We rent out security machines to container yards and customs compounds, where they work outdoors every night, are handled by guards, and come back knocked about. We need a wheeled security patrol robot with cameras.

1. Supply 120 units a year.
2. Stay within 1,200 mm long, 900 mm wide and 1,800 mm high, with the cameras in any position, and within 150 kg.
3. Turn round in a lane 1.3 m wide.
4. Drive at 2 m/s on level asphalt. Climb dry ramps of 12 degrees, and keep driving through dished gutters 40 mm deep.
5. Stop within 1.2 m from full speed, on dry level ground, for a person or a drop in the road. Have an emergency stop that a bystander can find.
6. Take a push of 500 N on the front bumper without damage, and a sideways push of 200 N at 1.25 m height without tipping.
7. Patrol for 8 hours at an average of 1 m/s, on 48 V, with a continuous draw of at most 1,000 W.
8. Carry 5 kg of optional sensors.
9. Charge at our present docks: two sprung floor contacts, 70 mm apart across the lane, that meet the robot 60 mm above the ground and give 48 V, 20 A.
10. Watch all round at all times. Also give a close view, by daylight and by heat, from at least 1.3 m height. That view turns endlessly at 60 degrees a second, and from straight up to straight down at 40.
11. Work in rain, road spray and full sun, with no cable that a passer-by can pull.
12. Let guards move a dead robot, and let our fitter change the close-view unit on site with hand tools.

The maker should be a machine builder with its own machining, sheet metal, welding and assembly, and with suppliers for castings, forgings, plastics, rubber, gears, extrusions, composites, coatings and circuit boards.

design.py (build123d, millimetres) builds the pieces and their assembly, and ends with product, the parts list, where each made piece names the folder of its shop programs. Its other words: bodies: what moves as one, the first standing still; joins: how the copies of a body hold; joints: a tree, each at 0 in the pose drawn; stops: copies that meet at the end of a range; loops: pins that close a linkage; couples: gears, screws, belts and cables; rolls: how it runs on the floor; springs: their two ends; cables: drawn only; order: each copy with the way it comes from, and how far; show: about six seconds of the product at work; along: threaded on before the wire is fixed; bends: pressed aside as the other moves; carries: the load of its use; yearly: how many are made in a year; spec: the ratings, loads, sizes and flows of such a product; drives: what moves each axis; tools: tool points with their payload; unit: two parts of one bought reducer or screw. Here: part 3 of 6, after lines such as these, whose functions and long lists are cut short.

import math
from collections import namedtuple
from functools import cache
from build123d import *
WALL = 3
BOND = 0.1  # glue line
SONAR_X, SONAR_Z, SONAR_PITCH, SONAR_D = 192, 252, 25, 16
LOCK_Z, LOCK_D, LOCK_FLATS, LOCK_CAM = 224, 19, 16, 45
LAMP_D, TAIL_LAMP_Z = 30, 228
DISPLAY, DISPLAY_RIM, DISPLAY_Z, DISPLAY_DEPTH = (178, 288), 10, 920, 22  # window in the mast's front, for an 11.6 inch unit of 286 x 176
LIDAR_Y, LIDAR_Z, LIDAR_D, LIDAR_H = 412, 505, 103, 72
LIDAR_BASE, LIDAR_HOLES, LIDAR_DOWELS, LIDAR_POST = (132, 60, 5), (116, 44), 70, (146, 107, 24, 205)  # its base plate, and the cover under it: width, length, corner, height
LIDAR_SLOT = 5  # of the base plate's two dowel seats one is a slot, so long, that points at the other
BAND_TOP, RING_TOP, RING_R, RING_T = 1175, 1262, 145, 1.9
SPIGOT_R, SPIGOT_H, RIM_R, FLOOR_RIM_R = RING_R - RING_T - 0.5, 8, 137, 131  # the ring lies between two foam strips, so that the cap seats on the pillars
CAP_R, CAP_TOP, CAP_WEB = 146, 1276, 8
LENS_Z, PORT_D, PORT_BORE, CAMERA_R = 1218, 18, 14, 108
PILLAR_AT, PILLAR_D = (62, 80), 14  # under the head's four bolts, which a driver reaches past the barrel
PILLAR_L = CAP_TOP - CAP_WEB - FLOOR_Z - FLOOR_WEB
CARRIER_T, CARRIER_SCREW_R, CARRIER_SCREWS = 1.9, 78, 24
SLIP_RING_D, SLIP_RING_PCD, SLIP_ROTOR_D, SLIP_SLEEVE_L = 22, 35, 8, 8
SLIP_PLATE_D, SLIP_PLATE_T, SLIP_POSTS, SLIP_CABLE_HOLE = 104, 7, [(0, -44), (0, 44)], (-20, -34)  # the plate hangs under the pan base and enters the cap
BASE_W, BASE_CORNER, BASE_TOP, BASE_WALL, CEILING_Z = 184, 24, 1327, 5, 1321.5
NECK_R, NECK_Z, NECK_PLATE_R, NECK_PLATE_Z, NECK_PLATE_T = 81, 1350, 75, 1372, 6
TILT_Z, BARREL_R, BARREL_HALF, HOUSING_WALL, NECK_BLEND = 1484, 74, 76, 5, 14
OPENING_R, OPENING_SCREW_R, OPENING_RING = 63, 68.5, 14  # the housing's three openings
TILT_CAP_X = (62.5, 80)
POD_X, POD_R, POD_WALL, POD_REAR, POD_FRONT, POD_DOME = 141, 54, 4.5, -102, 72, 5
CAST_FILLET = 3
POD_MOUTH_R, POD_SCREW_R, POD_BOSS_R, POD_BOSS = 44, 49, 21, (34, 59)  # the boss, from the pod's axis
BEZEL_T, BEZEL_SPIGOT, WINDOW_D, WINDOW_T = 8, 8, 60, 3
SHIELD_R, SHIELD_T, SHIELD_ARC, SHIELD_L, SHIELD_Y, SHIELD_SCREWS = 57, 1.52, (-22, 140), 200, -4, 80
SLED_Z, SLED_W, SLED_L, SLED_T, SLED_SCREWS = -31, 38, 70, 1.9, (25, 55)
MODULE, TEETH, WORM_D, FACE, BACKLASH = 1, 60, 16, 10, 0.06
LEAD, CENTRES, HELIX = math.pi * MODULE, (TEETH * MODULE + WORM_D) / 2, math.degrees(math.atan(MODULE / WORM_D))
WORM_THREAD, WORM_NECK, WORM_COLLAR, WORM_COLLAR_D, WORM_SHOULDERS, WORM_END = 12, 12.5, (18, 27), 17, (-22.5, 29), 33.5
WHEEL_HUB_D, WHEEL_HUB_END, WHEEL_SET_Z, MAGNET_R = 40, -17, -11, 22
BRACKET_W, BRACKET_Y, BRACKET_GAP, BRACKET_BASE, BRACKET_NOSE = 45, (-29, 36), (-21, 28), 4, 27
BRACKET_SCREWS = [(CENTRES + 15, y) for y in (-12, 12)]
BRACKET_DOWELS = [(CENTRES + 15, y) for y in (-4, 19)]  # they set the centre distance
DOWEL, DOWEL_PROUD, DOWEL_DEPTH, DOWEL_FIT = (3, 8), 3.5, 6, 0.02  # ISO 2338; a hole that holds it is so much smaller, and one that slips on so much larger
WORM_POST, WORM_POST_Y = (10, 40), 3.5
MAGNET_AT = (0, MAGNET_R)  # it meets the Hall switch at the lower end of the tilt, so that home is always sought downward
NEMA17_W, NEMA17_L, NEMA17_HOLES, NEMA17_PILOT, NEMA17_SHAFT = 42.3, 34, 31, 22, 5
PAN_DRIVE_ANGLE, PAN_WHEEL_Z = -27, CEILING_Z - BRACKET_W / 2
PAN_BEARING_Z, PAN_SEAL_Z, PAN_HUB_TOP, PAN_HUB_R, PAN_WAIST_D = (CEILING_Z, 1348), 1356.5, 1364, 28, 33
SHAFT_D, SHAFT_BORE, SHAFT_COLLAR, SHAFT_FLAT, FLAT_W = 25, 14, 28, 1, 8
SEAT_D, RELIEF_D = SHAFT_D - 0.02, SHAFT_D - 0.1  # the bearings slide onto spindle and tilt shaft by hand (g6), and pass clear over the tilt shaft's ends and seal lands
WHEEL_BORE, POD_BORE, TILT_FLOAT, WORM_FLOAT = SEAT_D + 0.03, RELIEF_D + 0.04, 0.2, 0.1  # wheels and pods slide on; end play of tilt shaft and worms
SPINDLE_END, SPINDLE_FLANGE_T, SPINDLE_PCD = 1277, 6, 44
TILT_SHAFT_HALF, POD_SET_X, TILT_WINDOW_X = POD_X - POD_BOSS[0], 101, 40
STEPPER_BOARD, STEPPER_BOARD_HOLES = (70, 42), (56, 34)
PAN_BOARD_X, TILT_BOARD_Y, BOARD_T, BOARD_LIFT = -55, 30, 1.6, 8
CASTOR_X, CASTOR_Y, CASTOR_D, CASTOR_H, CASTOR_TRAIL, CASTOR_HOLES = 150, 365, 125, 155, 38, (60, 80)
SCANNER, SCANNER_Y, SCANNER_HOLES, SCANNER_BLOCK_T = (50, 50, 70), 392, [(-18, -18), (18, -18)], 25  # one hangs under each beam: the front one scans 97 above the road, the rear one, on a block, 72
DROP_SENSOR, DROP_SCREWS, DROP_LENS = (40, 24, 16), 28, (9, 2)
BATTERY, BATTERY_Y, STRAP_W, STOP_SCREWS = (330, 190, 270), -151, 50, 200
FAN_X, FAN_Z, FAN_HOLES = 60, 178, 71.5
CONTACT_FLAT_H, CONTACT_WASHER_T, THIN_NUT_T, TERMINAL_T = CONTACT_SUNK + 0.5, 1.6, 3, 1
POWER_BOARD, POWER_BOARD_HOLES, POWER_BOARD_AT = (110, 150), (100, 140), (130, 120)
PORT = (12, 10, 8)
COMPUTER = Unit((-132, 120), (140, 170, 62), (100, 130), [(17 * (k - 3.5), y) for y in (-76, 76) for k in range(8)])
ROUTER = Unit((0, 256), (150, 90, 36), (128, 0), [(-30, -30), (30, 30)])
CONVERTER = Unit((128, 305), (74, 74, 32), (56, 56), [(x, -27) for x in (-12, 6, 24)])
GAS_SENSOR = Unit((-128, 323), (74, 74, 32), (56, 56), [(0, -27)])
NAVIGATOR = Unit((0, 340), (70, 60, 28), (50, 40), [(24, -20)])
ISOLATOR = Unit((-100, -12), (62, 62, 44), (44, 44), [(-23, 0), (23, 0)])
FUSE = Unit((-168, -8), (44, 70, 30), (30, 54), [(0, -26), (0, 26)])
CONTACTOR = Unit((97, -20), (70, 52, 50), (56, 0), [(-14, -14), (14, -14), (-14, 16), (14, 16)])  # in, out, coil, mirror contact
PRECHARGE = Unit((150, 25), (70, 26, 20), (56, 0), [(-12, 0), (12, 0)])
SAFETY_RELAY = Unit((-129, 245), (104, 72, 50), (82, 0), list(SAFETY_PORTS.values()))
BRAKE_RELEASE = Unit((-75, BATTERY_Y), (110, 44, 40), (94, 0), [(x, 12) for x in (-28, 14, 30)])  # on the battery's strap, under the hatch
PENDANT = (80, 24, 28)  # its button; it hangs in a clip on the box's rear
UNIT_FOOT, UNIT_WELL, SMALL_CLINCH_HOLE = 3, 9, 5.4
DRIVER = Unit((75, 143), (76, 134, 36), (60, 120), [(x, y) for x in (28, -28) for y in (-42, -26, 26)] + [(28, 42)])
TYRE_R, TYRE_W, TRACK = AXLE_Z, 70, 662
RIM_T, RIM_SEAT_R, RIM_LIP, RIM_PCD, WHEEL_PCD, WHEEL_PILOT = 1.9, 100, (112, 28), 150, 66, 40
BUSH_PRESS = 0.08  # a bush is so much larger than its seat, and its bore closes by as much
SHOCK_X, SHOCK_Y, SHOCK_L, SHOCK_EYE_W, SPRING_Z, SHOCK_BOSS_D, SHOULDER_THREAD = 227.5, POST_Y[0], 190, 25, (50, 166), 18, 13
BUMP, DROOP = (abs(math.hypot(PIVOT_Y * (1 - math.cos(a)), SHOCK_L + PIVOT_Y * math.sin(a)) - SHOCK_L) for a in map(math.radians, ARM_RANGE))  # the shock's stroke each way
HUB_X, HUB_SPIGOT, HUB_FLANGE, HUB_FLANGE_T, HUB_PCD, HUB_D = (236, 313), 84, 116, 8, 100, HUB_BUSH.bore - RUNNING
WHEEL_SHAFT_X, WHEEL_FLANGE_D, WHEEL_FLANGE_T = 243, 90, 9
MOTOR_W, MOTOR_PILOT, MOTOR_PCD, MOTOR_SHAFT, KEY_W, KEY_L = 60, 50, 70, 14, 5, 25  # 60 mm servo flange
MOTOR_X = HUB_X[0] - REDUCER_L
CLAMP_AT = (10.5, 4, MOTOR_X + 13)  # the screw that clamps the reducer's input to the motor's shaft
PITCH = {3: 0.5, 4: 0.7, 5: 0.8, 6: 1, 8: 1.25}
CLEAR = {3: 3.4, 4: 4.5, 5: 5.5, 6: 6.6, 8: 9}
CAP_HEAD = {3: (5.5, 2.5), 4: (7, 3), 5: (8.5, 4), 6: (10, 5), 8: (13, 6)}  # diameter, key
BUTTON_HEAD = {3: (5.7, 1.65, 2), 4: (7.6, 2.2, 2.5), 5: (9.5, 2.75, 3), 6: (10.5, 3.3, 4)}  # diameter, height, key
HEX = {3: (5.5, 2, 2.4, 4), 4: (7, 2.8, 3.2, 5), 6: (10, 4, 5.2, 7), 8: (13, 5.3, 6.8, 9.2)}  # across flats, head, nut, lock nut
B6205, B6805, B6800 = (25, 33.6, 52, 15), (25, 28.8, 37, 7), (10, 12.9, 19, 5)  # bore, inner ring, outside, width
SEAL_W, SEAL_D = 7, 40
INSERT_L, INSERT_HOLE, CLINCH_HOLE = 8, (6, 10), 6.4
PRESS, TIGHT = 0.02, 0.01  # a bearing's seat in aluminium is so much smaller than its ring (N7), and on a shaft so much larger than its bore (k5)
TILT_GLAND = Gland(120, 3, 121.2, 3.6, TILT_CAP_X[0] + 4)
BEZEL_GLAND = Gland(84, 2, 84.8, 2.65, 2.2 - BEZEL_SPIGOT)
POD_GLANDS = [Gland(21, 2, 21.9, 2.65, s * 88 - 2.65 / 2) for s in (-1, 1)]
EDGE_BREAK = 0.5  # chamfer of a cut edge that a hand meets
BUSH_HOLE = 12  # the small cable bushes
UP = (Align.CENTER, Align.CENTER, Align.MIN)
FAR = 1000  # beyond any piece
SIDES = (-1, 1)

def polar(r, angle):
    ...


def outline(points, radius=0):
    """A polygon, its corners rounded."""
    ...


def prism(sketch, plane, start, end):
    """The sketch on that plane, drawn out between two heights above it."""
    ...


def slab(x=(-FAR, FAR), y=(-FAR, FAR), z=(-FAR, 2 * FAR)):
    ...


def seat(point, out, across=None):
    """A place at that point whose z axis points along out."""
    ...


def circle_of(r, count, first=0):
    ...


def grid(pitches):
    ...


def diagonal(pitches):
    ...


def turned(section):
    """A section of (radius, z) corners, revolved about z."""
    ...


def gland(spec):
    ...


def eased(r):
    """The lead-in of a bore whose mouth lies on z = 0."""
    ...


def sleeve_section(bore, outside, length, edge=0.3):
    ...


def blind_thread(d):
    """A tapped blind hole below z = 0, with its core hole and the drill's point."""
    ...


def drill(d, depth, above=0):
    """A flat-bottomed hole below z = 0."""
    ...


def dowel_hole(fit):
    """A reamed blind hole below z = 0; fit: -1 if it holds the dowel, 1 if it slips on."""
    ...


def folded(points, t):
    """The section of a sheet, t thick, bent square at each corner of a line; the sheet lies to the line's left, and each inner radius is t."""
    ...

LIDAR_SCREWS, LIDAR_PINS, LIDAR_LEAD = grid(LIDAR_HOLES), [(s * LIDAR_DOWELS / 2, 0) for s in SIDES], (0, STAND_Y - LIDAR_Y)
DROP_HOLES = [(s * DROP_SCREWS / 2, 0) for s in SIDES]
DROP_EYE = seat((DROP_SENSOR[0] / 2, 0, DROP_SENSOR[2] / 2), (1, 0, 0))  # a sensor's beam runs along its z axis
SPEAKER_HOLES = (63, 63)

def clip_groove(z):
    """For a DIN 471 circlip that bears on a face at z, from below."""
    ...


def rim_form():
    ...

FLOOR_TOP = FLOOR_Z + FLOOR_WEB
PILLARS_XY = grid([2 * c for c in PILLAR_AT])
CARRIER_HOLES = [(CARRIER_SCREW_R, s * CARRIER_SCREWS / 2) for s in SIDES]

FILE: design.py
def ring_cap_section():
    low, web, bore = RING_TOP - SPIGOT_H, CAP_TOP - CAP_WEB, SLIP_PLATE_D / 2 + 0.2
    return [(bore, web), (RIM_R - 8, web), (RIM_R, RING_TOP), (RIM_R, low), (SPIGOT_R - 1, low), (SPIGOT_R, low + 1), (SPIGOT_R, RING_TOP), (CAP_R - EDGE_BREAK, RING_TOP), (CAP_R, RING_TOP + EDGE_BREAK),
            (CAP_R, RING_TOP + 6), (CAP_R - 4, RING_TOP + 10), (CAP_R - 20, CAP_TOP), (bore + 1, CAP_TOP), (bore, CAP_TOP - 1)]


def make_ring_cap():
    with BuildPart() as cap:
        add(turned(ring_cap_section()))
        with Locations([(x, y, CAP_TOP) for x, y in PILLARS_XY]):
            add(drill(CLEAR[6], CAP_WEB), mode=Mode.SUBTRACT)
    return cap.part


def pillar_section():
    r = PILLAR_D / 2
    return [(0, 0), (r - 0.5, 0), (r, 0.5), (r, PILLAR_L - 0.5), (r - 0.5, PILLAR_L), (0, PILLAR_L)]


def make_pillar():
    with BuildPart() as pillar:
        add(turned(pillar_section()))
        with Locations(Pos(0, 0, PILLAR_L), Rot(180, 0, 0)):
            add(blind_thread(6), mode=Mode.SUBTRACT)
    return pillar.part


RING_CAMERA_HOLES = (28, 28)


def make_camera_bracket():
    """On the ring's floor, at +x"""
    lens = LENS_Z - FLOOR_TOP
    with BuildPart() as bracket:
        add(prism(folded([(CARRIER_SCREW_R - 9, 0), (CAMERA_R, 0), (CAMERA_R, lens + 21)], CARRIER_T), Plane.XZ, -21, 21))
        with Locations(CARRIER_HOLES):
            Hole(CLEAR[4] / 2)
        with Locations(seat((CAMERA_R, 0, lens), (1, 0, 0), (0, 1, 0))):
            add(drill(14, 3), mode=Mode.SUBTRACT)
            with Locations(diagonal(RING_CAMERA_HOLES)):
                add(drill(CLEAR[3], 3), mode=Mode.SUBTRACT)
    return bracket.part


# ---------------------------------------------------------------- pan and tilt head
PAN_DRIVE = Pos(0, 0, PAN_WHEEL_Z) * Rot(0, 0, PAN_DRIVE_ANGLE)
PAN_BOARD_POSTS = [(PAN_BOARD_X + y, x) for x, y in grid(STEPPER_BOARD_HOLES)]
PAN_DRIVE_SCREWS, PAN_DOWELS = ([tuple((PAN_DRIVE * Pos(x, y)).position)[:2] for x, y in points] for points in (BRACKET_SCREWS, BRACKET_DOWELS))
MOAT_Z = BASE_TOP + 8
DRAIN, DRAIN_D = seat((0, NECK_R - 1, MOAT_Z + 2.2), (0, 1, 0)), 4  # rain that is blown in under the neck leaves the moat at the front


@cache
def base_room():
    """The pan base's pocket, clear of the four bolts"""
    with BuildSketch() as room:
        Rectangle(BASE_W - 2 * BASE_WALL, BASE_W - 2 * BASE_WALL)
        with Locations([(x + math.copysign(20, x), y + math.copysign(17, y)) for x, y in PILLARS_XY]):
            RectangleRounded(56, 56, 8, mode=Mode.SUBTRACT)
        fillet([v for v in room.vertices() if max(abs(v.X), abs(v.Y)) > BASE_W / 2 - BASE_WALL - 0.1], 9.8)
    return room.sketch


def make_pan_base():
    with BuildPart() as base:
        with BuildSketch(Plane.XY.offset(CAP_TOP)):
            RectangleRounded(BASE_W, BASE_W, BASE_CORNER)
        extrude(amount=BASE_TOP - CAP_TOP)
        chamfer(base.edges().filter_by(Plane.XY), EDGE_BREAK)
        with Locations((0, 0, BASE_TOP)):
            Cylinder(NECK_R - 1, NECK_Z - 1 - BASE_TOP, align=UP)
        chamfer(base.edges().group_by(Axis.Z)[-1], EDGE_BREAK)
        with Locations((0, 0, MOAT_Z)):
            Cylinder(NECK_R - 6, 40, align=UP, mode=Mode.SUBTRACT)
            Cylinder(PAN_HUB_R, PAN_HUB_TOP - MOAT_Z, align=UP)
        add(DRAIN * drill(DRAIN_D, 7), mode=Mode.SUBTRACT)
        add(prism(base_room(), Plane.XY, CAP_TOP, CEILING_Z), mode=Mode.SUBTRACT)
        with Locations((0, 0, PAN_HUB_TOP)):
            for d, z in ((SEAL_D, PAN_SEAL_Z), (B6805[2] - PRESS, PAN_BEARING_Z[1]), (PAN_WAIST_D, CEILING_Z)):
                add(drill(d, PAN_HUB_TOP - z), mode=Mode.SUBTRACT)
        with Locations((0, 0, CEILING_Z)):
            Cylinder((B6805[2] - PRESS) / 2, B6805[3], align=UP, mode=Mode.SUBTRACT)
        with Locations([(x, y, BASE_TOP) for x, y in PILLARS_XY]):
            add(drill(CLEAR[6], BASE_TOP - CAP_TOP), mode=Mode.SUBTRACT)
        for places, hole in ((PAN_DRIVE_SCREWS + SLIP_POSTS, blind_thread(4)), (PAN_BOARD_POSTS, blind_thread(3)), (PAN_DOWELS, dowel_hole(-1))):
            with Locations([seat((x, y, CEILING_Z), (0, 0, -1)) for x, y in places]):
                add(hole, mode=Mode.SUBTRACT)
    return base.part


def slip_plate_section():
    return sleeve_section(SLIP_RING_D + 0.2, SLIP_PLATE_D, SLIP_PLATE_T, 0.5)


def make_slip_plate():
    """It carries the slip ring and the head's plug, so that the head comes off as one wired unit"""
    with BuildPart() as plate:
        add(turned(slip_plate_section()))
        for places, d in ((SLIP_POSTS, CLEAR[4]), ([SLIP_CABLE_HOLE], BUSH_HOLE), (circle_of(SLIP_RING_PCD / 2, 3), 3)):
            with Locations(places):
                Hole(d / 2)
    return plate.part


SLIP_POST_L = CEILING_Z - CAP_TOP


def slip_post_section():
    return sleeve_section(CLEAR[4], 12, SLIP_POST_L)


def make_slip_post():
    with BuildPart() as post:
        add(turned(slip_post_section()))
    return post.part


SPINDLE_SHOULDER = PAN_BEARING_Z[1] + B6805[3]
SPINDLE_HOLES = circle_of(SPINDLE_PCD / 2, 4, 45 - PAN_DRIVE_ANGLE)
PAN_CLIP_Z = PAN_WHEEL_Z + WHEEL_HUB_END


def spindle_section():
    r, bore, back = SEAT_D / 2, SHAFT_BORE / 2, NECK_PLATE_Z - SPINDLE_FLANGE_T
    return [(bore + 0.5, SPINDLE_END), (r - 0.8, SPINDLE_END), (r, SPINDLE_END + 0.8), (r, SPINDLE_SHOULDER), (SHAFT_COLLAR / 2 - 0.4, SPINDLE_SHOULDER), (SHAFT_COLLAR / 2, SPINDLE_SHOULDER + 1), (SHAFT_COLLAR / 2, back), (PAN_HUB_R, back), (PAN_HUB_R, NECK_PLATE_Z),
            (11.98, NECK_PLATE_Z), (11.98, NECK_PLATE_Z + 4.5), (11.5, NECK_PLATE_Z + 5), (bore + 1, NECK_PLATE_Z + 5), (bore, NECK_PLATE_Z + 4), (bore, SPINDLE_END + 0.5)]


def flat_on_shaft(z):
    """For a set screw, at -x."""
    return slab(x=(-20, SHAFT_FLAT - SHAFT_D / 2), z=(z - FLAT_W / 2, z + FLAT_W / 2))


def make_spindle():
    with BuildPart() as spindle:
        add(turned(spindle_section()))
        add(clip_groove(PAN_CLIP_Z), mode=Mode.SUBTRACT)
        add(flat_on_shaft(PAN_WHEEL_Z + WHEEL_SET_Z), mode=Mode.SUBTRACT)
        with Locations([(x, y, NECK_PLATE_Z) for x, y in SPINDLE_HOLES]):
            add(drill(4, SPINDLE_FLANGE_T), mode=Mode.SUBTRACT)
    return spindle.part


TILT_BOARD_POSTS = [(x, TILT_BOARD_Y + y) for x, y in grid(STEPPER_BOARD_HOLES)]


def neck_plate_section():
    return sleeve_section(24, 2 * NECK_PLATE_R - 0.1, NECK_PLATE_T, 0.5)


def make_neck_plate():
    with BuildPart() as plate:
        add(turned(neck_plate_section()))
        for places, d in ((circle_of(OPENING_SCREW_R, 6) + circle_of(SPINDLE_PCD / 2, 4, 45), CLEAR[4]), (TILT_BOARD_POSTS, 3)):
            with Locations(places):
                Hole(d / 2)
    return plate.part


NECK_LOW, NECK_SEAT = NECK_Z - TILT_Z, NECK_PLATE_Z + NECK_PLATE_T - TILT_Z


def housing_form(depth, half, low):
    """Barrel and neck, about the point where the two axes cross."""
    with BuildPart() as form:
        Cylinder(BARREL_R - depth, 2 * half, rotation=(0, 90, 0))
        if depth:
            fillet(form.edges().filter_by(GeomType.CIRCLE), CAST_FILLET)
        with BuildSketch(Plane.XZ):
            with BuildLine():
                Polyline((NECK_R - depth, -85), (NECK_R - depth, low), (0, low), (0, 25), (BARREL_R - 14 - depth, 25))
                TangentArc((NECK_R - depth, -85), (BARREL_R - 14 - depth, 25), tangent=(0, 1))
            make_face()
        revolve(axis=Axis.Z)
    return form.part


def housing_body(low):
    """The neck flows into the barrel."""
    with BuildPart() as body:
        add(housing_form(0, BARREL_HALF, low))
        fillet([e for e in body.edges().filter_by(GeomType.BSPLINE) if abs(e.center().X) < BARREL_HALF / 2], NECK_BLEND)
    return body.part


def housing_room():
    """It leaves a ring for the screws at each opening"""
    half, low = BARREL_HALF - OPENING_RING, NECK_SEAT + OPENING_RING
    with BuildPart() as room:
        add(housing_form(HOUSING_WALL, half, low))
        fillet(room.faces().sort_by(Axis.Z)[0].edges(), CAST_FILLET)
        add(slab(x=(-half, half)), mode=Mode.INTERSECT)
    return room.part


def make_head_housing():
    with BuildPart() as housing:
        add(housing_body(NECK_LOW))
        with Locations([seat((s * BARREL_HALF, 0, 0), (-s, 0, 0)) for s in SIDES]):
            add(drill(2 * BARREL_R + 8, 10), mode=Mode.SUBTRACT)  # faced for the caps
        add(housing_room(), mode=Mode.SUBTRACT)
        Cylinder(OPENING_R, FAR, rotation=(0, 90, 0), mode=Mode.SUBTRACT)
        with Locations([seat((s * BARREL_HALF, 0, 0), (s, 0, 0)) for s in SIDES]):
            add(eased(OPENING_R), mode=Mode.SUBTRACT)
        with Locations(seat((0, 0, NECK_LOW), (0, 0, -1))):
            add(drill(2 * OPENING_R, NECK_SEAT - NECK_LOW + OPENING_RING + 1), mode=Mode.SUBTRACT)
            add(drill(2 * NECK_PLATE_R, NECK_SEAT - NECK_LOW), mode=Mode.SUBTRACT)
        with Locations([seat((x, y, NECK_SEAT), (0, 0, -1)) for x, y in circle_of(OPENING_SCREW_R, 6)]):
            add(blind_thread(4), mode=Mode.SUBTRACT)
        with Locations([seat((s * BARREL_HALF, y, z), (s, 0, 0)) for s in SIDES for y, z in circle_of(OPENING_SCREW_R, 6)]):
            add(blind_thread(4), mode=Mode.SUBTRACT)
    return housing.part


TILT_SEAL_X = TILT_CAP_X[1] - SEAL_W - 0.5


def tilt_cap_section():
    (a, b), bore, spigot = TILT_CAP_X, (B6805[2] - PRESS) / 2, OPENING_R - 0.03
    return [(bore + 0.5, a), (spigot - 1, a), (spigot, a + 1), (spigot, BARREL_HALF), (BARREL_R, BARREL_HALF), (BARREL_R, b - 0.5), (BARREL_R - 0.5, b), (SEAL_D / 2 + 0.5, b), (SEAL_D / 2, b - 0.5), (SEAL_D / 2, TILT_SEAL_X),
            (16.5, TILT_SEAL_X), (16.5, a + B6805[3]), (bore, a + B6805[3]), (bore, a + 0.5)]


def make_tilt_cap():
    with BuildPart() as cap:
        add(turned(tilt_cap_section()))
        add(gland(TILT_GLAND), mode=Mode.SUBTRACT)
        with Locations([(x, y, TILT_CAP_X[1]) for x, y in circle_of(OPENING_SCREW_R, 6)]):
            CounterSinkHole(CLEAR[4] / 2, 4.5, 5, 90)
        with Locations([seat((x, y, TILT_CAP_X[0]), (0, 0, -1)) for x, y in BRACKET_SCREWS]):
            add(blind_thread(4), mode=Mode.SUBTRACT)
        with Locations([seat((x, y, TILT_CAP_X[0]), (0, 0, -1)) for x, y in BRACKET_DOWELS]):
            add(dowel_hole(-1), mode=Mode.SUBTRACT)
    return cap.part


TILT_SEAT_END = TILT_CAP_X[0] + B6805[3]


def tilt_shaft_section():
    r, land, collar, bore, end = SEAT_D / 2, RELIEF_D / 2, SHAFT_COLLAR / 2, SHAFT_BORE / 2, TILT_SHAFT_HALF
    right = [(r, TILT_SEAT_END), (land, TILT_SEAT_END + 1), (land, end - 2), (land - 1, end), (bore + 1, end), (bore, end - 1)]
    return [*((x, -z) for x, z in right[::-1]), (r, FACE / 2), (collar, FACE / 2), (collar, TILT_CAP_X[0]), (r, TILT_CAP_X[0]), *right]


TILT_FLATS = (WHEEL_SET_Z, -POD_SET_X + 1, POD_SET_X - 1)


def make_tilt_shaft():
    with BuildPart() as shaft:
        add(turned(tilt_shaft_section()))
        add([gland(spec) for spec in POD_GLANDS], mode=Mode.SUBTRACT)
        for z in TILT_FLATS:
            add(flat_on_shaft(z), mode=Mode.SUBTRACT)
        add(seat((-SHAFT_COLLAR / 2, 0, TILT_WINDOW_X), (-1, 0, 0)) * drill(BUSH_HOLE, SHAFT_COLLAR / 2), mode=Mode.SUBTRACT)  # the pods' cables go in here
    return shaft.part


def pan_sleeve_section():
    return sleeve_section(SHAFT_D + 0.2, SHAFT_COLLAR + 0.5, CEILING_Z - PAN_WHEEL_Z - FACE / 2)


def tilt_sleeve_section():
    return sleeve_section(SHAFT_D + 0.2, SHAFT_COLLAR + 0.5, TILT_CAP_X[0] + WHEEL_HUB_END - TILT_FLOAT)


def pan_spacer_section():
    bore, end, r, length = SHAFT_D / 2 + 0.1, SHAFT_COLLAR / 2 + 0.25, PAN_WAIST_D / 2 - 0.3, PAN_BEARING_Z[1] - PAN_BEARING_Z[0] - B6805[3]
    return [(bore + 0.3, 0), (end, 0), (r, r - end), (r, length - r + end), (end, length), (bore + 0.3, length), (bore, length - 0.3), (bore, 0.3)]


def make_pan_spacer():
    """Between the two inner rings; the pan base's bore keeps it in line until the spindle is in"""
    with BuildPart() as spacer:
        add(turned(pan_spacer_section()))
    return spacer.part


def make_pan_sleeve():
    with BuildPart() as sleeve:
        add(turned(pan_sleeve_section()))
    return sleeve.part


def make_tilt_sleeve():
    with BuildPart() as sleeve:
        add(turned(tilt_sleeve_section()))
    return sleeve.part


def worm_section():
    (a, b), (c, d), r, tip, neck = WORM_SHOULDERS, WORM_COLLAR, (B6800[0] + TIGHT / 2) / 2, WORM_D / 2 + MODULE, WORM_NECK / 2
    return [(0, a - B6800[3]), (r - 0.4, a - B6800[3]), (r, a - B6800[3] + 0.4), (r, a), (neck, a), (neck, -WORM_THREAD - 1), (tip, 1.75 - WORM_THREAD), (tip, WORM_THREAD - 1.75), (neck, WORM_THREAD + 1), (neck, c), (WORM_COLLAR_D / 2, c), (WORM_COLLAR_D / 2, d), (neck, d), (neck, b),
            (r, b), (r, WORM_END - 0.4), (r - 0.4, WORM_END), (0, WORM_END)]


WORM_ROOT = WORM_D / 2 - 1.25 * MODULE
WORM_GAP = LEAD / 2 + BACKLASH - 2 * 1.25 * MODULE * math.tan(math.radians(20))  # at the root
WORM_SET_Z, WORM_BORE_DEPTH = sum(WORM_COLLAR) / 2, 23


def make_worm():
    """Single start, right hand, 20 degree flanks, hardened and greased for life, with ground seats; a gap lies at +x, z = 0"""
    high = 2.25 * MODULE + 0.5
    wide = WORM_GAP / 2 + high * math.tan(math.radians(20))
    gap = Plane.XZ * outline([(WORM_ROOT, -WORM_GAP / 2), (WORM_ROOT + high, -wide), (WORM_ROOT + high, wide), (WORM_ROOT, WORM_GAP / 2)])
    turn = Solid.sweep(gap.face(), Wire([Edge.make_helix(LEAD, LEAD, WORM_D / 2)]), is_frenet=True)
    end = WORM_END
    with BuildPart() as worm:
        add(turned(worm_section()).rotate(Axis.Z, 100))
        for k in range(-5, 5):
            add(Pos(0, 0, k * LEAD) * turn, mode=Mode.SUBTRACT)
        add(turned([(0, end), (0, end - WORM_BORE_DEPTH - 1.5), (NEMA17_SHAFT / 2, end - WORM_BORE_DEPTH), (NEMA17_SHAFT / 2, end)]), mode=Mode.SUBTRACT)
        add(seat((WORM_COLLAR_D / 2, 0, WORM_SET_Z), (1, 0, 0)) * drill(4, WORM_COLLAR_D / 2, 1), mode=Mode.SUBTRACT)
    return worm.part


def worm_wheel_section():
    tip, bore, hub = MODULE * (TEETH + 2) / 2, WHEEL_BORE / 2, WHEEL_HUB_D / 2
    return [(bore + 0.5, WHEEL_HUB_END), (hub - 0.5, WHEEL_HUB_END), (hub, WHEEL_HUB_END + 0.5), (hub, -FACE / 2), (tip, -FACE / 2), (tip, FACE / 2), (bore + 0.5, FACE / 2), (bore, FACE / 2 - 0.5), (bore, WHEEL_HUB_END + 0.5)]


def tooth_outline():
    """Involute teeth of 20 degrees, one of them at +x."""
    pitch_r, angle = MODULE * TEETH / 2, math.radians(20)
    radii = (pitch_r - 1.25 * MODULE, pitch_r, pitch_r + MODULE)
    roll = [math.acos(pitch_r * math.cos(angle) / r) for r in radii]
    halves = [math.degrees((LEAD / 2 - BACKLASH) / (2 * pitch_r) + math.tan(angle) - angle - math.tan(a) + a) for a in roll]
    with BuildSketch() as teeth:
        with BuildLine():
            for at in (360 * k / TEETH for k in range(TEETH)):
                rising, falling = ([polar(r, at + s * h) for r, h in zip(radii, halves)] for s in SIDES)
                ThreePointArc(*rising)
                Line(rising[-1], falling[-1])
                ThreePointArc(*falling[::-1])
                Line(falling[0], polar(radii[0], at + 360 / TEETH - halves[0]))
        make_face()
    return teeth.face()


@cache
def make_worm_wheel():
    twist = math.degrees(FACE * math.tan(math.radians(HELIX)) / (MODULE * TEETH / 2))
    with BuildPart() as wheel:
        add(Solid.extrude_linear_with_rotation(Pos(0, 0, -FACE / 2) * Rot(0, 0, -twist / 2) * tooth_outline(), (0, 0, 0), (0, 0, FACE), twist))
        add(turned([(0, WHEEL_HUB_END), *worm_wheel_section()[1:4], (0, -FACE / 2)]))
        add(turned([(0, WHEEL_HUB_END), worm_wheel_section()[0], *worm_wheel_section()[:5:-1], (0, FACE / 2)]), mode=Mode.SUBTRACT)
        add(seat((-WHEEL_HUB_D / 2, 0, WHEEL_SET_Z), (-1, 0, 0)) * drill(5, 10, 1), mode=Mode.SUBTRACT)
        with Locations((*MAGNET_AT, FACE / 2)):
            add(drill(4.1, 2), mode=Mode.SUBTRACT)  # the home magnet
    return wheel.part

def make_worm_bracket():
    """About the worm's axis (y); its mounting face looks to +z"""
    half = BRACKET_W / 2
    with BuildPart() as bracket:
        add(slab(x=(-half, half), y=BRACKET_Y, z=(-half, half)))
        add(slab(y=BRACKET_GAP, z=(-FAR, half - BRACKET_BASE)), mode=Mode.SUBTRACT)
        for x in ((-FAR, -BRACKET_NOSE / 2), (BRACKET_NOSE / 2, FAR)):
            add(slab(x=x, y=(-FAR, BRACKET_GAP[0])), mode=Mode.SUBTRACT)
        with Locations(seat((0, BRACKET_Y[1], 0), (0, 1, 0), (1, 0, 0))):
            for d, depth in ((NEMA17_PILOT + 0.1, 2), (B6800[2] - PRESS / 2, BRACKET_Y[1] - WORM_SHOULDERS[0] + B6800[3] + WORM_FLOAT), (15, 70)):
                add(drill(d, depth), mode=Mode.SUBTRACT)
            with Locations(grid((NEMA17_HOLES, NEMA17_HOLES))):
                add(drill(CLEAR[3], 9), mode=Mode.SUBTRACT)
        for places, d in ((BRACKET_SCREWS, CLEAR[4]), (BRACKET_DOWELS, DOWEL[0] + DOWEL_FIT)):
            with Locations([(x - CENTRES, y, half) for x, y in places]):
                add(drill(d, BRACKET_BASE), mode=Mode.SUBTRACT)
    return bracket.part


WORM_POST_L = TILT_CAP_X[0] - BRACKET_W / 2


def make_worm_post():
    """Between the tilt worm's bracket (z = 0) and the cap, dowelled to both"""
    with BuildPart() as post:
        Box(*WORM_POST, WORM_POST_L, align=UP)
        with Locations([(0, y - WORM_POST_Y) for _, y in BRACKET_SCREWS]):
            Hole(CLEAR[4] / 2)
        for z, way in ((0, -1), (WORM_POST_L, 1)):
            with Locations([seat((0, y - WORM_POST_Y, z), (0, 0, way)) for _, y in BRACKET_DOWELS]):
                add(dowel_hole(way), mode=Mode.SUBTRACT)
    return post.part


def pod_form(depth, front):
    """About its own axis (y), with a faintly domed back."""
    r, rear = POD_R - depth, POD_REAR + depth
    with BuildPart() as form:
        with BuildSketch() as section:
            Polygon((0, rear), (r, rear + POD_DOME), (r, front), (0, front), align=None)
            fillet(section.vertices().sort_by_distance((r, rear, 0))[0], 9 - depth)
            if depth:
                fillet(section.vertices().sort_by_distance((r, front, 0))[0], CAST_FILLET)
        revolve(axis=Axis.Y)
    return form.part


def pod_boss(extra=0):
    """Toward -x, where the tilt shaft comes in."""
    return Solid.make_cylinder(POD_BOSS_R, POD_BOSS[1] - POD_BOSS[0] + extra, Plane((-POD_BOSS[0], 0, 0), z_dir=(-1, 0, 0)))


def pod_body(front, extra=0):
    with BuildPart() as body:
        add(pod_form(0, front))
        add(pod_boss(extra))
        fillet([e for e in body.edges() if e.geom_type == GeomType.BSPLINE], CAST_FILLET)
    return body.part


SHIELD_HOLES = [seat((POD_R, SHIELD_Y + s * SHIELD_SCREWS / 2, 0), (1, 0, 0)) for s in SIDES]


def pod_room():
    """It leaves bosses for the shaft and for the sun shield's blind threads"""
    with BuildPart() as room:
        add(pod_form(POD_WALL, POD_FRONT - 12))
        add([pod_boss(), *(place * drill(11, 11.5) for place in SHIELD_HOLES)], mode=Mode.SUBTRACT)
        fillet(room.edges().filter_by(GeomType.BSPLINE), 2)
    return room.part


def make_pod():
    with BuildPart() as pod:
        add(pod_body(POD_FRONT))
        add(pod_room(), mode=Mode.SUBTRACT)
        with Locations(seat((0, POD_FRONT, 0), (0, 1, 0), (1, 0, 0))):
            add([drill(2 * POD_MOUTH_R, 14), eased(POD_MOUTH_R)], mode=Mode.SUBTRACT)
            with Locations(circle_of(POD_SCREW_R, 4, 45)):
                add(blind_thread(3), mode=Mode.SUBTRACT)
        with Locations(seat((-POD_BOSS[1], 0, 0), (-1, 0, 0))):
            add([drill(POD_BORE, 30), eased(POD_BORE / 2)], mode=Mode.SUBTRACT)
        add(seat((POD_SET_X - POD_X, POD_BOSS_R, 0), (0, 1, 0)) * drill(6, 12, 1), mode=Mode.SUBTRACT)
        with Locations(SHIELD_HOLES):
            add(blind_thread(3), mode=Mode.SUBTRACT)
    return pod.part


SLED_APERTURE = 21


def bezel_section():
    """z = 0 on the pod's front face."""
    spigot, seat_z, r = POD_MOUTH_R - 0.04, BEZEL_T - WINDOW_T - 1, WINDOW_D / 2 + 0.1
    return [(SLED_APERTURE, -BEZEL_SPIGOT), (spigot - 0.8, -BEZEL_SPIGOT), (spigot, 0.8 - BEZEL_SPIGOT), (spigot, 0), (POD_R, 0), (POD_R, BEZEL_T - 1), (POD_R - 1, BEZEL_T), (r + 1, BEZEL_T), (r, BEZEL_T - 1), (r, seat_z), (SLED_APERTURE, seat_z)]


SLED_HOLES = [(s * 14, SLED_Z - 3) for s in SIDES]


def make_bezel():
    with BuildPart() as bezel:
        add(turned(bezel_section()))
        add(gland(BEZEL_GLAND), mode=Mode.SUBTRACT)
        with Locations([(x, y, BEZEL_T) for x, y in circle_of(POD_SCREW_R, 4, 45)]):
            add(drill(CLEAR[3], BEZEL_T), mode=Mode.SUBTRACT)
        with Locations([seat((x, y, -BEZEL_SPIGOT), (0, 0, -1)) for x, y in SLED_HOLES]):
            add(blind_thread(3), mode=Mode.SUBTRACT)
    return bezel.part


def make_camera_sled():
    """In the bezel's frame: the camera stands on it, behind the window"""
    back = -BEZEL_SPIGOT
    with BuildPart() as sled:
        add(prism(folded([(SLED_Z - 8, back), (SLED_Z + 7, back), (SLED_Z + 7, back - SLED_L)][::-1], SLED_T), Plane.YZ, -SLED_W / 2, SLED_W / 2))
        with Locations([(x, y, back) for x, y in SLED_HOLES]):
            add(drill(CLEAR[3], 3), mode=Mode.SUBTRACT)
        with Locations([seat((0, SLED_Z + 7, back - z), (0, 1, 0)) for z in SLED_SCREWS]):
            add(drill(CLEAR[3], 3), mode=Mode.SUBTRACT)
    return sled.part


def make_sun_shield():
    """About the pod's axis (y), its screws at +x."""
    section = outline([(SHIELD_R, -SHIELD_L / 2), (SHIELD_R + SHIELD_T, -SHIELD_L / 2), (SHIELD_R + SHIELD_T, SHIELD_L / 2), (SHIELD_R, SHIELD_L / 2)])
    with BuildPart() as shield:
        revolve(section.rotate(Axis.Y, -SHIELD_ARC[1]), Axis.Y, SHIELD_ARC[1] - SHIELD_ARC[0])
        with Locations([seat((SHIELD_R, s * SHIELD_SCREWS / 2, 0), (1, 0, 0)) for s in SIDES]):
            add(drill(CLEAR[3], 1, 3), mode=Mode.SUBTRACT)
    return shield.part


def board(size, holes):
    with BuildPart() as pcb:
        with BuildSketch():
            Rectangle(*size)
            with Locations(grid(holes)):
                Circle(3.2 / 2, mode=Mode.SUBTRACT)
        extrude(amount=BOARD_T)
    return pcb.part


def make_stepper_board():
    return board(STEPPER_BOARD, STEPPER_BOARD_HOLES)


def make_power_board():
    return board(POWER_BOARD, POWER_BOARD_HOLES)


# ---------------------------------------------------------------- standard parts
def hexagon(across, start, end):
    with BuildSketch() as section:
        RegularPolygon(across / 2, 6, major_radius=False)
    return prism(section.sketch, Plane.XY, start, end)


def shank(d, length):
    return [(d / 2, 0), (d / 2, 0.6 - length), (d / 2 - 0.6, -length), (0, -length)]


@cache
def cap_screw(d, length):  # ISO 4762
    head, key = CAP_HEAD[d]
    return turned([(0, d), (head / 2 - d / 12, d), (head / 2, 0.9 * d), (head / 2, 0), *shank(d, length)]) - hexagon(key, 0.45 * d, d)


@cache
def button_screw(d, length):  # ISO 7380
    head, high, key = BUTTON_HEAD[d]
    return turned([(0, high), (0.62 * key, high), (0.42 * head, 0.55 * high), (head / 2, 0.15 * high), (head / 2, 0), *shank(d, length)]) - hexagon(key, 0.3 * high, high)


@cache
def sunk_screw(d, length):  # ISO 10642
    return turned([(0, 0), (1.12 * d, 0), (d / 2, -0.62 * d), *shank(d, length)[1:]]) - hexagon(BUTTON_HEAD[d][2], -0.45 * d, 0)


@cache
def hex_bolt(d, length):  # ISO 4017
    return turned([(0, 0), *shank(d, length)]) + hexagon(HEX[d][0], 0, HEX[d][1])


@cache
def set_screw(d, length):  # ISO 4026
    return turned([(0, 0), *shank(d, length)]) - hexagon(d / 2, -d / 2, 0)


@cache
def lock_nut(d):  # ISO 10511
    across, _, high, whole = HEX[d]
    return hexagon(across, 0, high) + Solid.make_cylinder(0.45 * across, whole) - Solid.make_cylinder(d / 2, whole)


def ring(bore, outside, high, start=0):
    return turned([(bore / 2, start), (outside / 2, start), (outside / 2, start + high), (bore / 2, start + high)])


def inner_ring(size):
    return ring(size[0], size[1], size[3])


def outer_ring(size):
    return turned(sleeve_section(size[1] + 0.4, size[2], size[3]))


def lip_seal(shaft, outside):
    """Its closed side lies on z = SEAL_W."""
    a, b = shaft / 2, outside / 2
    return turned([(b, 0.5), (b, SEAL_W - 0.5), (b - 0.5, SEAL_W), (a + 1.5, SEAL_W), (a, 2), (a + 1.6, 0.4), (a + 2.4, 1), (a + 2.4, 5), (b - 1.8, 5), (b - 1.8, 0), (b - 0.5, 0)])


def o_ring(spec):
    """At its free size."""
    return Solid.make_torus((spec.bore + spec.cord) / 2, spec.cord / 2)


def in_groove(spec):
    return Pos(0, 0, spec.start + spec.width / 2)


def circlip(bore, outside, t):
    return ring(bore, outside, t) - slab(x=(0, 50), y=(-2, 2))


def flange_bush(spec):
    """As sold, before it is pressed in; its flange lies on z = 0."""
    bore = spec.bore + spec.over + BUSH_PRESS
    return ring(bore, spec.outside + BUSH_PRESS, spec.length) + ring(bore, spec.flange, spec.flange_t)


def shoulder_screw(length):  # ISO 7379, 10 with M8
    return turned([(0, 7), (7.4, 7), (8, 6.4), (8, 0), (4.98, 0), (4.98, -length), (4, -length), *shank(8, length + SHOULDER_THREAD)[1:]]) - hexagon(5, 3, 7)


def dowel(d, length):  # ISO 2338
    return turned([(0, 0), (0.4 * d, 0), (d / 2, 0.1 * d), (d / 2, length - 0.1 * d), (0.4 * d, length), (0, length)])


def plain_nut(d, high):  # ISO 4032, ISO 4035
    return hexagon(HEX[d][0], 0, high) - Solid.make_cylinder(d / 2, high)


def make_tow_eye():  # DIN 580 M8
    return turned([(0, 6), (7, 6), (10, 3), (10, 0), *shank(8, 13)]) + Solid.make_torus(14, 4, Plane((0, 0, 18.5), z_dir=(1, 0, 0)))


def make_key():  # DIN 6885 A
    with BuildPart() as key:
        with BuildSketch(Plane.YZ.offset(MOTOR_SHAFT / 2 - 3)):
            with Locations((0, WHEEL_SHAFT_X + KEY_L / 2)):
                SlotOverall(KEY_L, KEY_W, rotation=90)
        extrude(amount=KEY_W)
    return key.part


def cable_bush(hole, wall=1, length=7):
    return ring(hole - 2 * wall, hole + 0.08, length, -length) + ring(hole - 2 * wall, hole + 3 * wall, wall)


TERMINAL_END = seat((0, -18, 10), (0, -1, 1))


def make_ring_terminal():
    """Its insulated barrel stands at 45 degrees."""
    return ring(6.4, 12, TERMINAL_T) + [block((4, 8, TERMINAL_T), at=(0, -8)), TERMINAL_END * rod(5.5, (-11, 0))]


def make_cable_liner():
    return ring(SHAFT_BORE - 2, SHAFT_BORE + 0.08, NECK_PLATE_Z + 6 - SPINDLE_END - 9, SPINDLE_END + 9)


def make_clinch_nut():
    return ring(5, 8.7, 2) + ring(5, CLINCH_HOLE, 0.9, -0.9)


def make_small_clinch_nut():
    return ring(4, 7.9, 2) + ring(4, SMALL_CLINCH_HOLE, 0.9, -0.9)


def block(size, start=0, radius=0, at=(0, 0)):
    with BuildPart() as box:
        with Locations((*at, start)):
            Box(*size, align=UP)
        if radius:
            fillet(box.edges().filter_by(Axis.Z), radius)
    return box.part


def square(side, corner, z):
    with BuildPart() as box:
        with Locations((0, 0, z[0])):
            Box(side, side, z[1] - z[0], align=UP)
        chamfer(box.edges().filter_by(Axis.Z), corner)
    return box.part


def rod(d, z, at=(0, 0)):
    return Solid.make_cylinder(d / 2, z[1] - z[0], Plane((*at, z[0])))


def tapped(d, places, z):
    """The entry for a bought unit's tapped holes."""
    return [{"male": False, "d": d, "pitch": PITCH[d], "from": [x, y, z[0]], "to": [x, y, z[1]]} for x, y in places]


MOTOR_HOLES = circle_of(MOTOR_PCD / 2, 4, 45)
MOTOR_REAR, BRAKE_REAR, ENCODER_REAR = MOTOR_X - 86, MOTOR_X - 112, MOTOR_X - 132


def make_reducer():
    face = HUB_X[0]
    with BuildPart() as reducer:
        add([square(MOTOR_W, 3, (MOTOR_X, MOTOR_X + 22)), rod(MOTOR_W - 0.5, (MOTOR_X, face)), square(MOTOR_W, 3, (face - 8, face)), rod(MOTOR_PILOT - 0.03, (face, face + 3))])
        add([rod(MOTOR_PILOT, (MOTOR_X, MOTOR_X + 4)), rod(44, (MOTOR_X, face - 16)), rod(MOTOR_SHAFT + 0.1, (MOTOR_X, face + 3)), seat(CLAMP_AT, (0, 1, 0)) * rod(8, (0, 40))], mode=Mode.SUBTRACT)
        add([*(rod(CLEAR[5], (face - 8, face), at) for at in MOTOR_HOLES), *(rod(5, (MOTOR_X, MOTOR_X + 22), at) for at in MOTOR_HOLES)], mode=Mode.SUBTRACT)
    return reducer.part


def make_reducer_output():
    return rod(43.9, (MOTOR_X + 46, HUB_X[0] - 16.1)) + rod(MOTOR_SHAFT, (MOTOR_X + 46, WHEEL_SHAFT_X + KEY_L + 1)) - make_key()


def make_reducer_input():
    slit = slab(x=(0, 20), y=(-0.5, 0.5), z=(MOTOR_X, MOTOR_X + 22))
    screw = [rod(7.5, (0, 20)), rod(CLEAR[4], (-4, 0)), rod(4, (-20, 0))]
    return rod(32, (MOTOR_X + 6, MOTOR_X + 45.8)) - [rod(MOTOR_SHAFT, (MOTOR_X, MOTOR_X + 32)), slit, *(seat(CLAMP_AT, (0, 1, 0)) * hole for hole in screw)]


def make_servo_motor():
    with BuildPart() as motor:
        add([square(MOTOR_W, 3, (MOTOR_X - 8, MOTOR_X)), square(MOTOR_W, 17.3, (MOTOR_REAR, MOTOR_X)), rod(MOTOR_PILOT - 0.03, (MOTOR_X, MOTOR_X + 3)), block((12, 20, 26), MOTOR_REAR + 12, 2, (MOTOR_W / 2 + 4, 0))])
        add([rod(MOTOR_SHAFT + 0.1, (0, FAR)), rod(31, (MOTOR_REAR + 10, MOTOR_X - 14)), *(rod(CLEAR[5], (MOTOR_X - 8, MOTOR_X), at) for at in MOTOR_HOLES)], mode=Mode.SUBTRACT)
    return motor.part


def make_servo_rotor():
    return rod(MOTOR_SHAFT, (ENCODER_REAR + 6, MOTOR_X + 30)) + rod(30, (MOTOR_REAR + 10.1, MOTOR_X - 14.1))


def make_servo_brake():
    return square(MOTOR_W - 2, 15, (BRAKE_REAR, MOTOR_REAR)) - rod(MOTOR_SHAFT + 0.1, (0, FAR))


def make_servo_encoder():
    return rod(54, (ENCODER_REAR, BRAKE_REAR)) + block((16, 16, 14), ENCODER_REAR + 3, 2, (MOTOR_W / 2 + 2, 0)) - rod(MOTOR_SHAFT + 0.1, (ENCODER_REAR + 5, FAR))


def make_tyre():
    half, bead, lip = TYRE_W / 2, RIM_LIP[1] - 2.2, RIM_LIP[0]
    with BuildPart() as tyre:
        with BuildSketch(Plane.XZ) as section:
            Polygon((RIM_SEAT_R - 4, -bead), (lip, -bead), (lip + 14, -half), (TYRE_R, 3 - half), (TYRE_R, half - 3), (lip + 14, half), (lip, bead), (RIM_SEAT_R - 4, bead), align=None)
            fillet(section.vertices().group_by(Axis.X)[-1], 16)
            with Locations([(TYRE_R, z) for z in (-11, 0, 11)]):
                Rectangle(7, 3.5, mode=Mode.SUBTRACT)  # tread
        revolve(axis=Axis.Z)
        well = rim_form() + turned([(0, RIM_T), (RIM_SEAT_R - 3, RIM_T), (RIM_SEAT_R - 1, RIM_LIP[1] - 7), (lip - 6, RIM_LIP[1] - 2.5), (lip, RIM_LIP[1] - 1), (lip, half), (0, half)])
        well = Pos(0, 0, 0.5) * well  # the rim's lips squeeze the bead by so much on each side
        add([well, mirror(well, Plane.XY, mode=Mode.PRIVATE), rod(2 * RIM_SEAT_R - 4, (-50, 50))], mode=Mode.SUBTRACT)
    return tyre.part


def shock_eye(z):
    return seat((0.1 - SHOCK_EYE_W / 2, 0, z), (1, 0, 0)) * ring(10.04, 24, SHOCK_EYE_W - 0.2)


BUFFER_Z, PISTON_Z = SPRING_Z[0] + 12, 138


def make_shock_rod():
    return shock_eye(0) + [rod(14, (8, SPRING_Z[0])), rod(40, (SPRING_Z[0] - 4, SPRING_Z[0])), rod(22, (SPRING_Z[0], BUFFER_Z)), rod(10, (BUFFER_Z, PISTON_Z)), rod(19.9, (PISTON_Z, PISTON_Z + 8))]


def make_shock_body():
    tube = shock_eye(SHOCK_L) + [rod(24, (BUFFER_Z + BUMP, SPRING_Z[1])), rod(40, (SPRING_Z[1], SPRING_Z[1] + 4)), rod(14, (SPRING_Z[1], SHOCK_L - 8))]
    return tube - [rod(20, (PISTON_Z - DROOP, PISTON_Z + BUMP + 10)), rod(10.1, (0, PISTON_Z))]


SPRING_WIRE, SPRING_D, SPRING_COILS, SPRING_FREE = 3.2, 38, 14, 230  # 1.8 N/mm, 206 N as fitted: with the wheel's own weight each tyre carries 325 N, and 235 N at full droop


def make_spring():
    """At its fitted length, both ends ground"""
    fitted = SPRING_Z[1] - SPRING_Z[0]
    with BuildPart() as spring:
        with BuildLine():
            coil = Helix(fitted / SPRING_COILS, fitted, (SPRING_D - SPRING_WIRE) / 2)
        with BuildSketch(Plane(coil @ 0, z_dir=coil % 0)):
            Circle(SPRING_WIRE / 2)
        sweep(is_frenet=True)
        add(slab(z=(0, fitted)), mode=Mode.INTERSECT)
    return spring.part


CASTOR_AXLE = (-CASTOR_TRAIL, 0, CASTOR_D / 2 - CASTOR_H)


def make_castor_plate():
    plate = block((85, 100, 3), -3, 7.5) + [turned([(0, -3), (23, -3), (29.5, -7.95), (0, -7.95)]), rod(12, (-17.2, -3)), rod(18, (-20.2, -17.2))]
    return plate - [rod(9, (-3, 0), at) for at in grid(CASTOR_HOLES)]


def make_castor_fork():
    x, _, z = CASTOR_AXLE
    with BuildPart() as fork:
        add(prism(folded([(25, -150), (25, -14), (-25, -14), (-25, -150)], 3), Plane.YZ, -100, 100))
        add(prism(outline([(x - 14, z - 13), (x + 10, z - 13), (32, -26), (32, -10), (-32, -10), (-32, -26)], 6), Plane.XZ, -50, 50), mode=Mode.INTERSECT)
        add(turned([(0, -14), (32, -14), (29.5, -8.1), (0, -8.1)]))  # lower ball race
        add(rod(12.1, (-20, 0)), mode=Mode.SUBTRACT)
        with Locations(seat(CASTOR_AXLE, (0, 1, 0))):
            add(rod(10, (-33, 33)) + [hexagon(16, 25, 31.5), hexagon(16, -31.5, -25)])
    return fork.part


def make_castor_wheel():
    r = CASTOR_D / 2
    with BuildPart() as wheel:
        with BuildSketch(Plane.XZ) as section:
            half = [(5.05, 21.8), (11, 21.8), (11, 7.5), (41, 7.5), (41, 17), (47.5, 17), (47.5, 18.5), (r, 18.5)]
            Polygon(*[(a, -b) for a, b in half], *half[::-1], align=None)
            fillet(section.vertices().group_by(Axis.X)[-1], 6)
        revolve(axis=Axis.Z)
    return wheel.part


def case(spec, *extras):
    """It stands on z = 0."""
    return block(spec.size, 0, 3) + [*extras, *(block(PORT, spec.size[2], 1, at) for at in spec.ports)]


def unit(spec, *extras):
    """It is screwed down from above, through two wells."""
    return case(spec, *extras) - [rod(d, (z, spec.size[2] + 20), at) for at in diagonal(spec.holes) for d, z in ((CLEAR[4], 0), (UNIT_WELL, UNIT_FOOT))]


def fins(size, count):
    return [block((2, size[1] - 40, 8), size[2], at=((k + 0.5 - count / 2) * (size[0] - 10) / count, 0)) for k in range(count)]


def make_computer():
    return unit(COMPUTER, *fins(COMPUTER.size, 12))


def make_router():
    return unit(ROUTER, *(rod(9, (ROUTER.size[2], ROUTER.size[2] + 80), (s * 62, 30)) for s in SIDES))  # aerials


def make_converter():
    return unit(CONVERTER, *fins(CONVERTER.size, 7))


def make_gas_sensor():
    return unit(GAS_SENSOR, rod(32, (GAS_SENSOR.size[2], GAS_SENSOR.size[2] + 16), (0, 8)))


def make_navigator():
    return unit(NAVIGATOR, rod(36, (NAVIGATOR.size[2], NAVIGATOR.size[2] + 10), (0, 8)))


def make_isolator():
    high = ISOLATOR.size[2]
    return unit(ISOLATOR, rod(32, (high, high + 6)), block((10, 40, 20), high, 3))


def make_fuse():
    return unit(FUSE, block((20, 26, 6), FUSE.size[2], 2))


def make_contactor():
    return unit(CONTACTOR, block((8, 40, 12), CONTACTOR.size[2]))


def make_precharge_resistor():
    return unit(PRECHARGE)


def make_safety_relay():
    return unit(SAFETY_RELAY)


def make_brake_release():
    y = -(BRAKE_RELEASE.size[1] + PENDANT[1]) / 2
    clip = block((24, PENDANT[1] + 6, 24), 5, at=(10, y)) - block((24, PENDANT[1], 24), 8, at=(10, y))
    return unit(BRAKE_RELEASE, clip)


def make_release_pendant():
    """In the box's frame. Its lead of 3 m is wound up in the box, so that whoever tows or pushes holds the button."""
    y = -(BRAKE_RELEASE.size[1] + PENDANT[1]) / 2
    return block(PENDANT, 8, 6, (0, y)) + rod(16, (8, PENDANT[2] + 12), (-22, y))


def make_servo_driver():
    return case(DRIVER, *fins((40, DRIVER.size[1], DRIVER.size[2]), 5)) - [rod(4, (0, 8), at) for at in diagonal(DRIVER.holes)]


BATTERY_POLES = [(x, 60) for x in (-60, 0, 60, 120)]  # sealed plugs: plus, charge, minus, data


def make_battery():
    return block(BATTERY, 0, 8) + [rod(22, (BATTERY[2], BATTERY[2] + 10), at) for at in BATTERY_POLES]


def make_fan():
    with BuildPart() as fan:
        add(block((80, 80, 25), 0, 4) - rod(76, (0, 25)) + [rod(32, (1, 24)), block((78, 4, 3), 0), block((4, 78, 3), 0)])
        for k in range(7):
            add(Rot(0, 0, k * 360 / 7) * Pos(25, 0, 14) * Rot(40, 0, 0) * block((22, 20, 1.2)))
        add([rod(CLEAR[4], (0, 25), at) for at in grid((FAN_HOLES, FAN_HOLES))], mode=Mode.SUBTRACT)
    return fan.part


def make_fan_filter():
    return block((82, 82, 6), 0, 4) - [*(rod(CLEAR[4], (0, 6), at) for at in grid((FAN_HOLES, FAN_HOLES))), *(block((60, 5, 6), at=(0, y)) for y in range(-28, 29, 8))]


def make_speaker():
    body = block((78, 78, 3), 0, 8) + turned([(0, 0), (34, 0), (20, -17), (24, -17), (24, -31), (0, -31)])
    return body - [turned([(0, 3), (32, 3), (10, -12), (0, -9)]), *(rod(CLEAR[3], (0, 3), at) for at in grid(SPEAKER_HOLES))]


def make_sonar():
    eyes = [(s * SONAR_PITCH / 2, 0) for s in SIDES]
    body = block((42, 21, 14), -WALL - 14.3, 2) + [rod(SONAR_D - 0.4, (-WALL - 1, 1.2), at) for at in eyes]
    return body - [rod(SONAR_D - 4, (0.2, 2), at) for at in eyes]


def make_lamp():
    return rod(LAMP_D - 0.3, (-26, -0.2)) + rod(LAMP_D + 6, (-WALL - 3.4, -WALL - 0.4))


def make_lidar():
    r, base = LIDAR_D / 2, LIDAR_BASE[2]
    body = turned([(0, 0), (r, 0), (r, 18), (r - 2, 18), (r - 2, 56), (r, 56), (r, LIDAR_H - 4), (r - 4, LIDAR_H), (0, LIDAR_H)]) + block(LIDAR_BASE, 0, 6)
    slot = prism(Pos(*LIDAR_PINS[1]) * SlotOverall(LIDAR_SLOT, 4 + DOWEL_FIT), Plane.XY, 0, base)
    return body - [*(rod(CLEAR[5], (0, base), at) for at in LIDAR_SCREWS), rod(4 + DOWEL_FIT, (0, base), LIDAR_PINS[0]), slot]


def make_scanner():
    """It hangs from z = 0, its window lowest."""
    return block((*SCANNER[:2], 42), -42, 5) + turned([(0, -42), (23, -42), (20, -SCANNER[2] + 3), (17, -SCANNER[2]), (0, -SCANNER[2])]) - [rod(4, (-8, 0), at) for at in SCANNER_HOLES]


def make_drop_sensor():
    """Its back lies on z = 0, and its lens looks along x."""
    return block(DROP_SENSOR, 0, 3) + DROP_EYE * rod(DROP_LENS[0], (0, DROP_LENS[1])) - [rod(CLEAR[4], (0, DROP_SENSOR[2]), at) for at in DROP_HOLES]


def make_display():
    """It goes in from outside, and its rim lies on sealing tape."""
    return block((DISPLAY[0] + 2 * DISPLAY_RIM, DISPLAY[1] + 2 * DISPLAY_RIM, 2), BOND, 8) + block((DISPLAY[0] - 2, DISPLAY[1] - 2, DISPLAY_DEPTH + BOND), -DISPLAY_DEPTH, 5)


def make_stop_collar():
    return turned([(0, -13), (11, -13), (11, 0), (14.75, 0), (14.75, 10), (13.5, 11), (0, 11)])


def make_stop_head():
    return turned([(0, 11), (12, 11), (12, 15), (15.5, 16), (17, 27), (20, 31), (20, 37), (17, 39.5), (0, 40.5)])


def make_stop_contacts():
    return block((29.5, 29.5, 6), -19, 2) + [block((9.7, 38, 28), -47, at=(s * 5, 0)) for s in SIDES]


def make_button_nut():
    return ring(22, 29, 6, -WALL - 6) - [rod(3, (-20, 0), at) for at in circle_of(14.5, 12)]


def make_start_button():
    return turned([(0, -36), (9, -36), (9, -13), (11, -13), (11, 0), (14.5, 0), (14.5, 7), (12, 9), (11, 11), (0, 11.5)])


def make_lock_barrel():
    return turned([(6.55, -20), (LOCK_D / 2, -20), (LOCK_D / 2, 0), (11.5, 0), (11.5, 1.5), (10.5, 2.5), (6.55, 2.5)]) - [block((4, 30, 20), -20, at=(s * (LOCK_FLATS / 2 + 2), 0)) for s in SIDES]


def make_lock_plug():
    return rod(13, (-20.2, 2.5)) + block((8, 8, 2), -22.2) - block((2.1, 7.6, 16), -13.5)
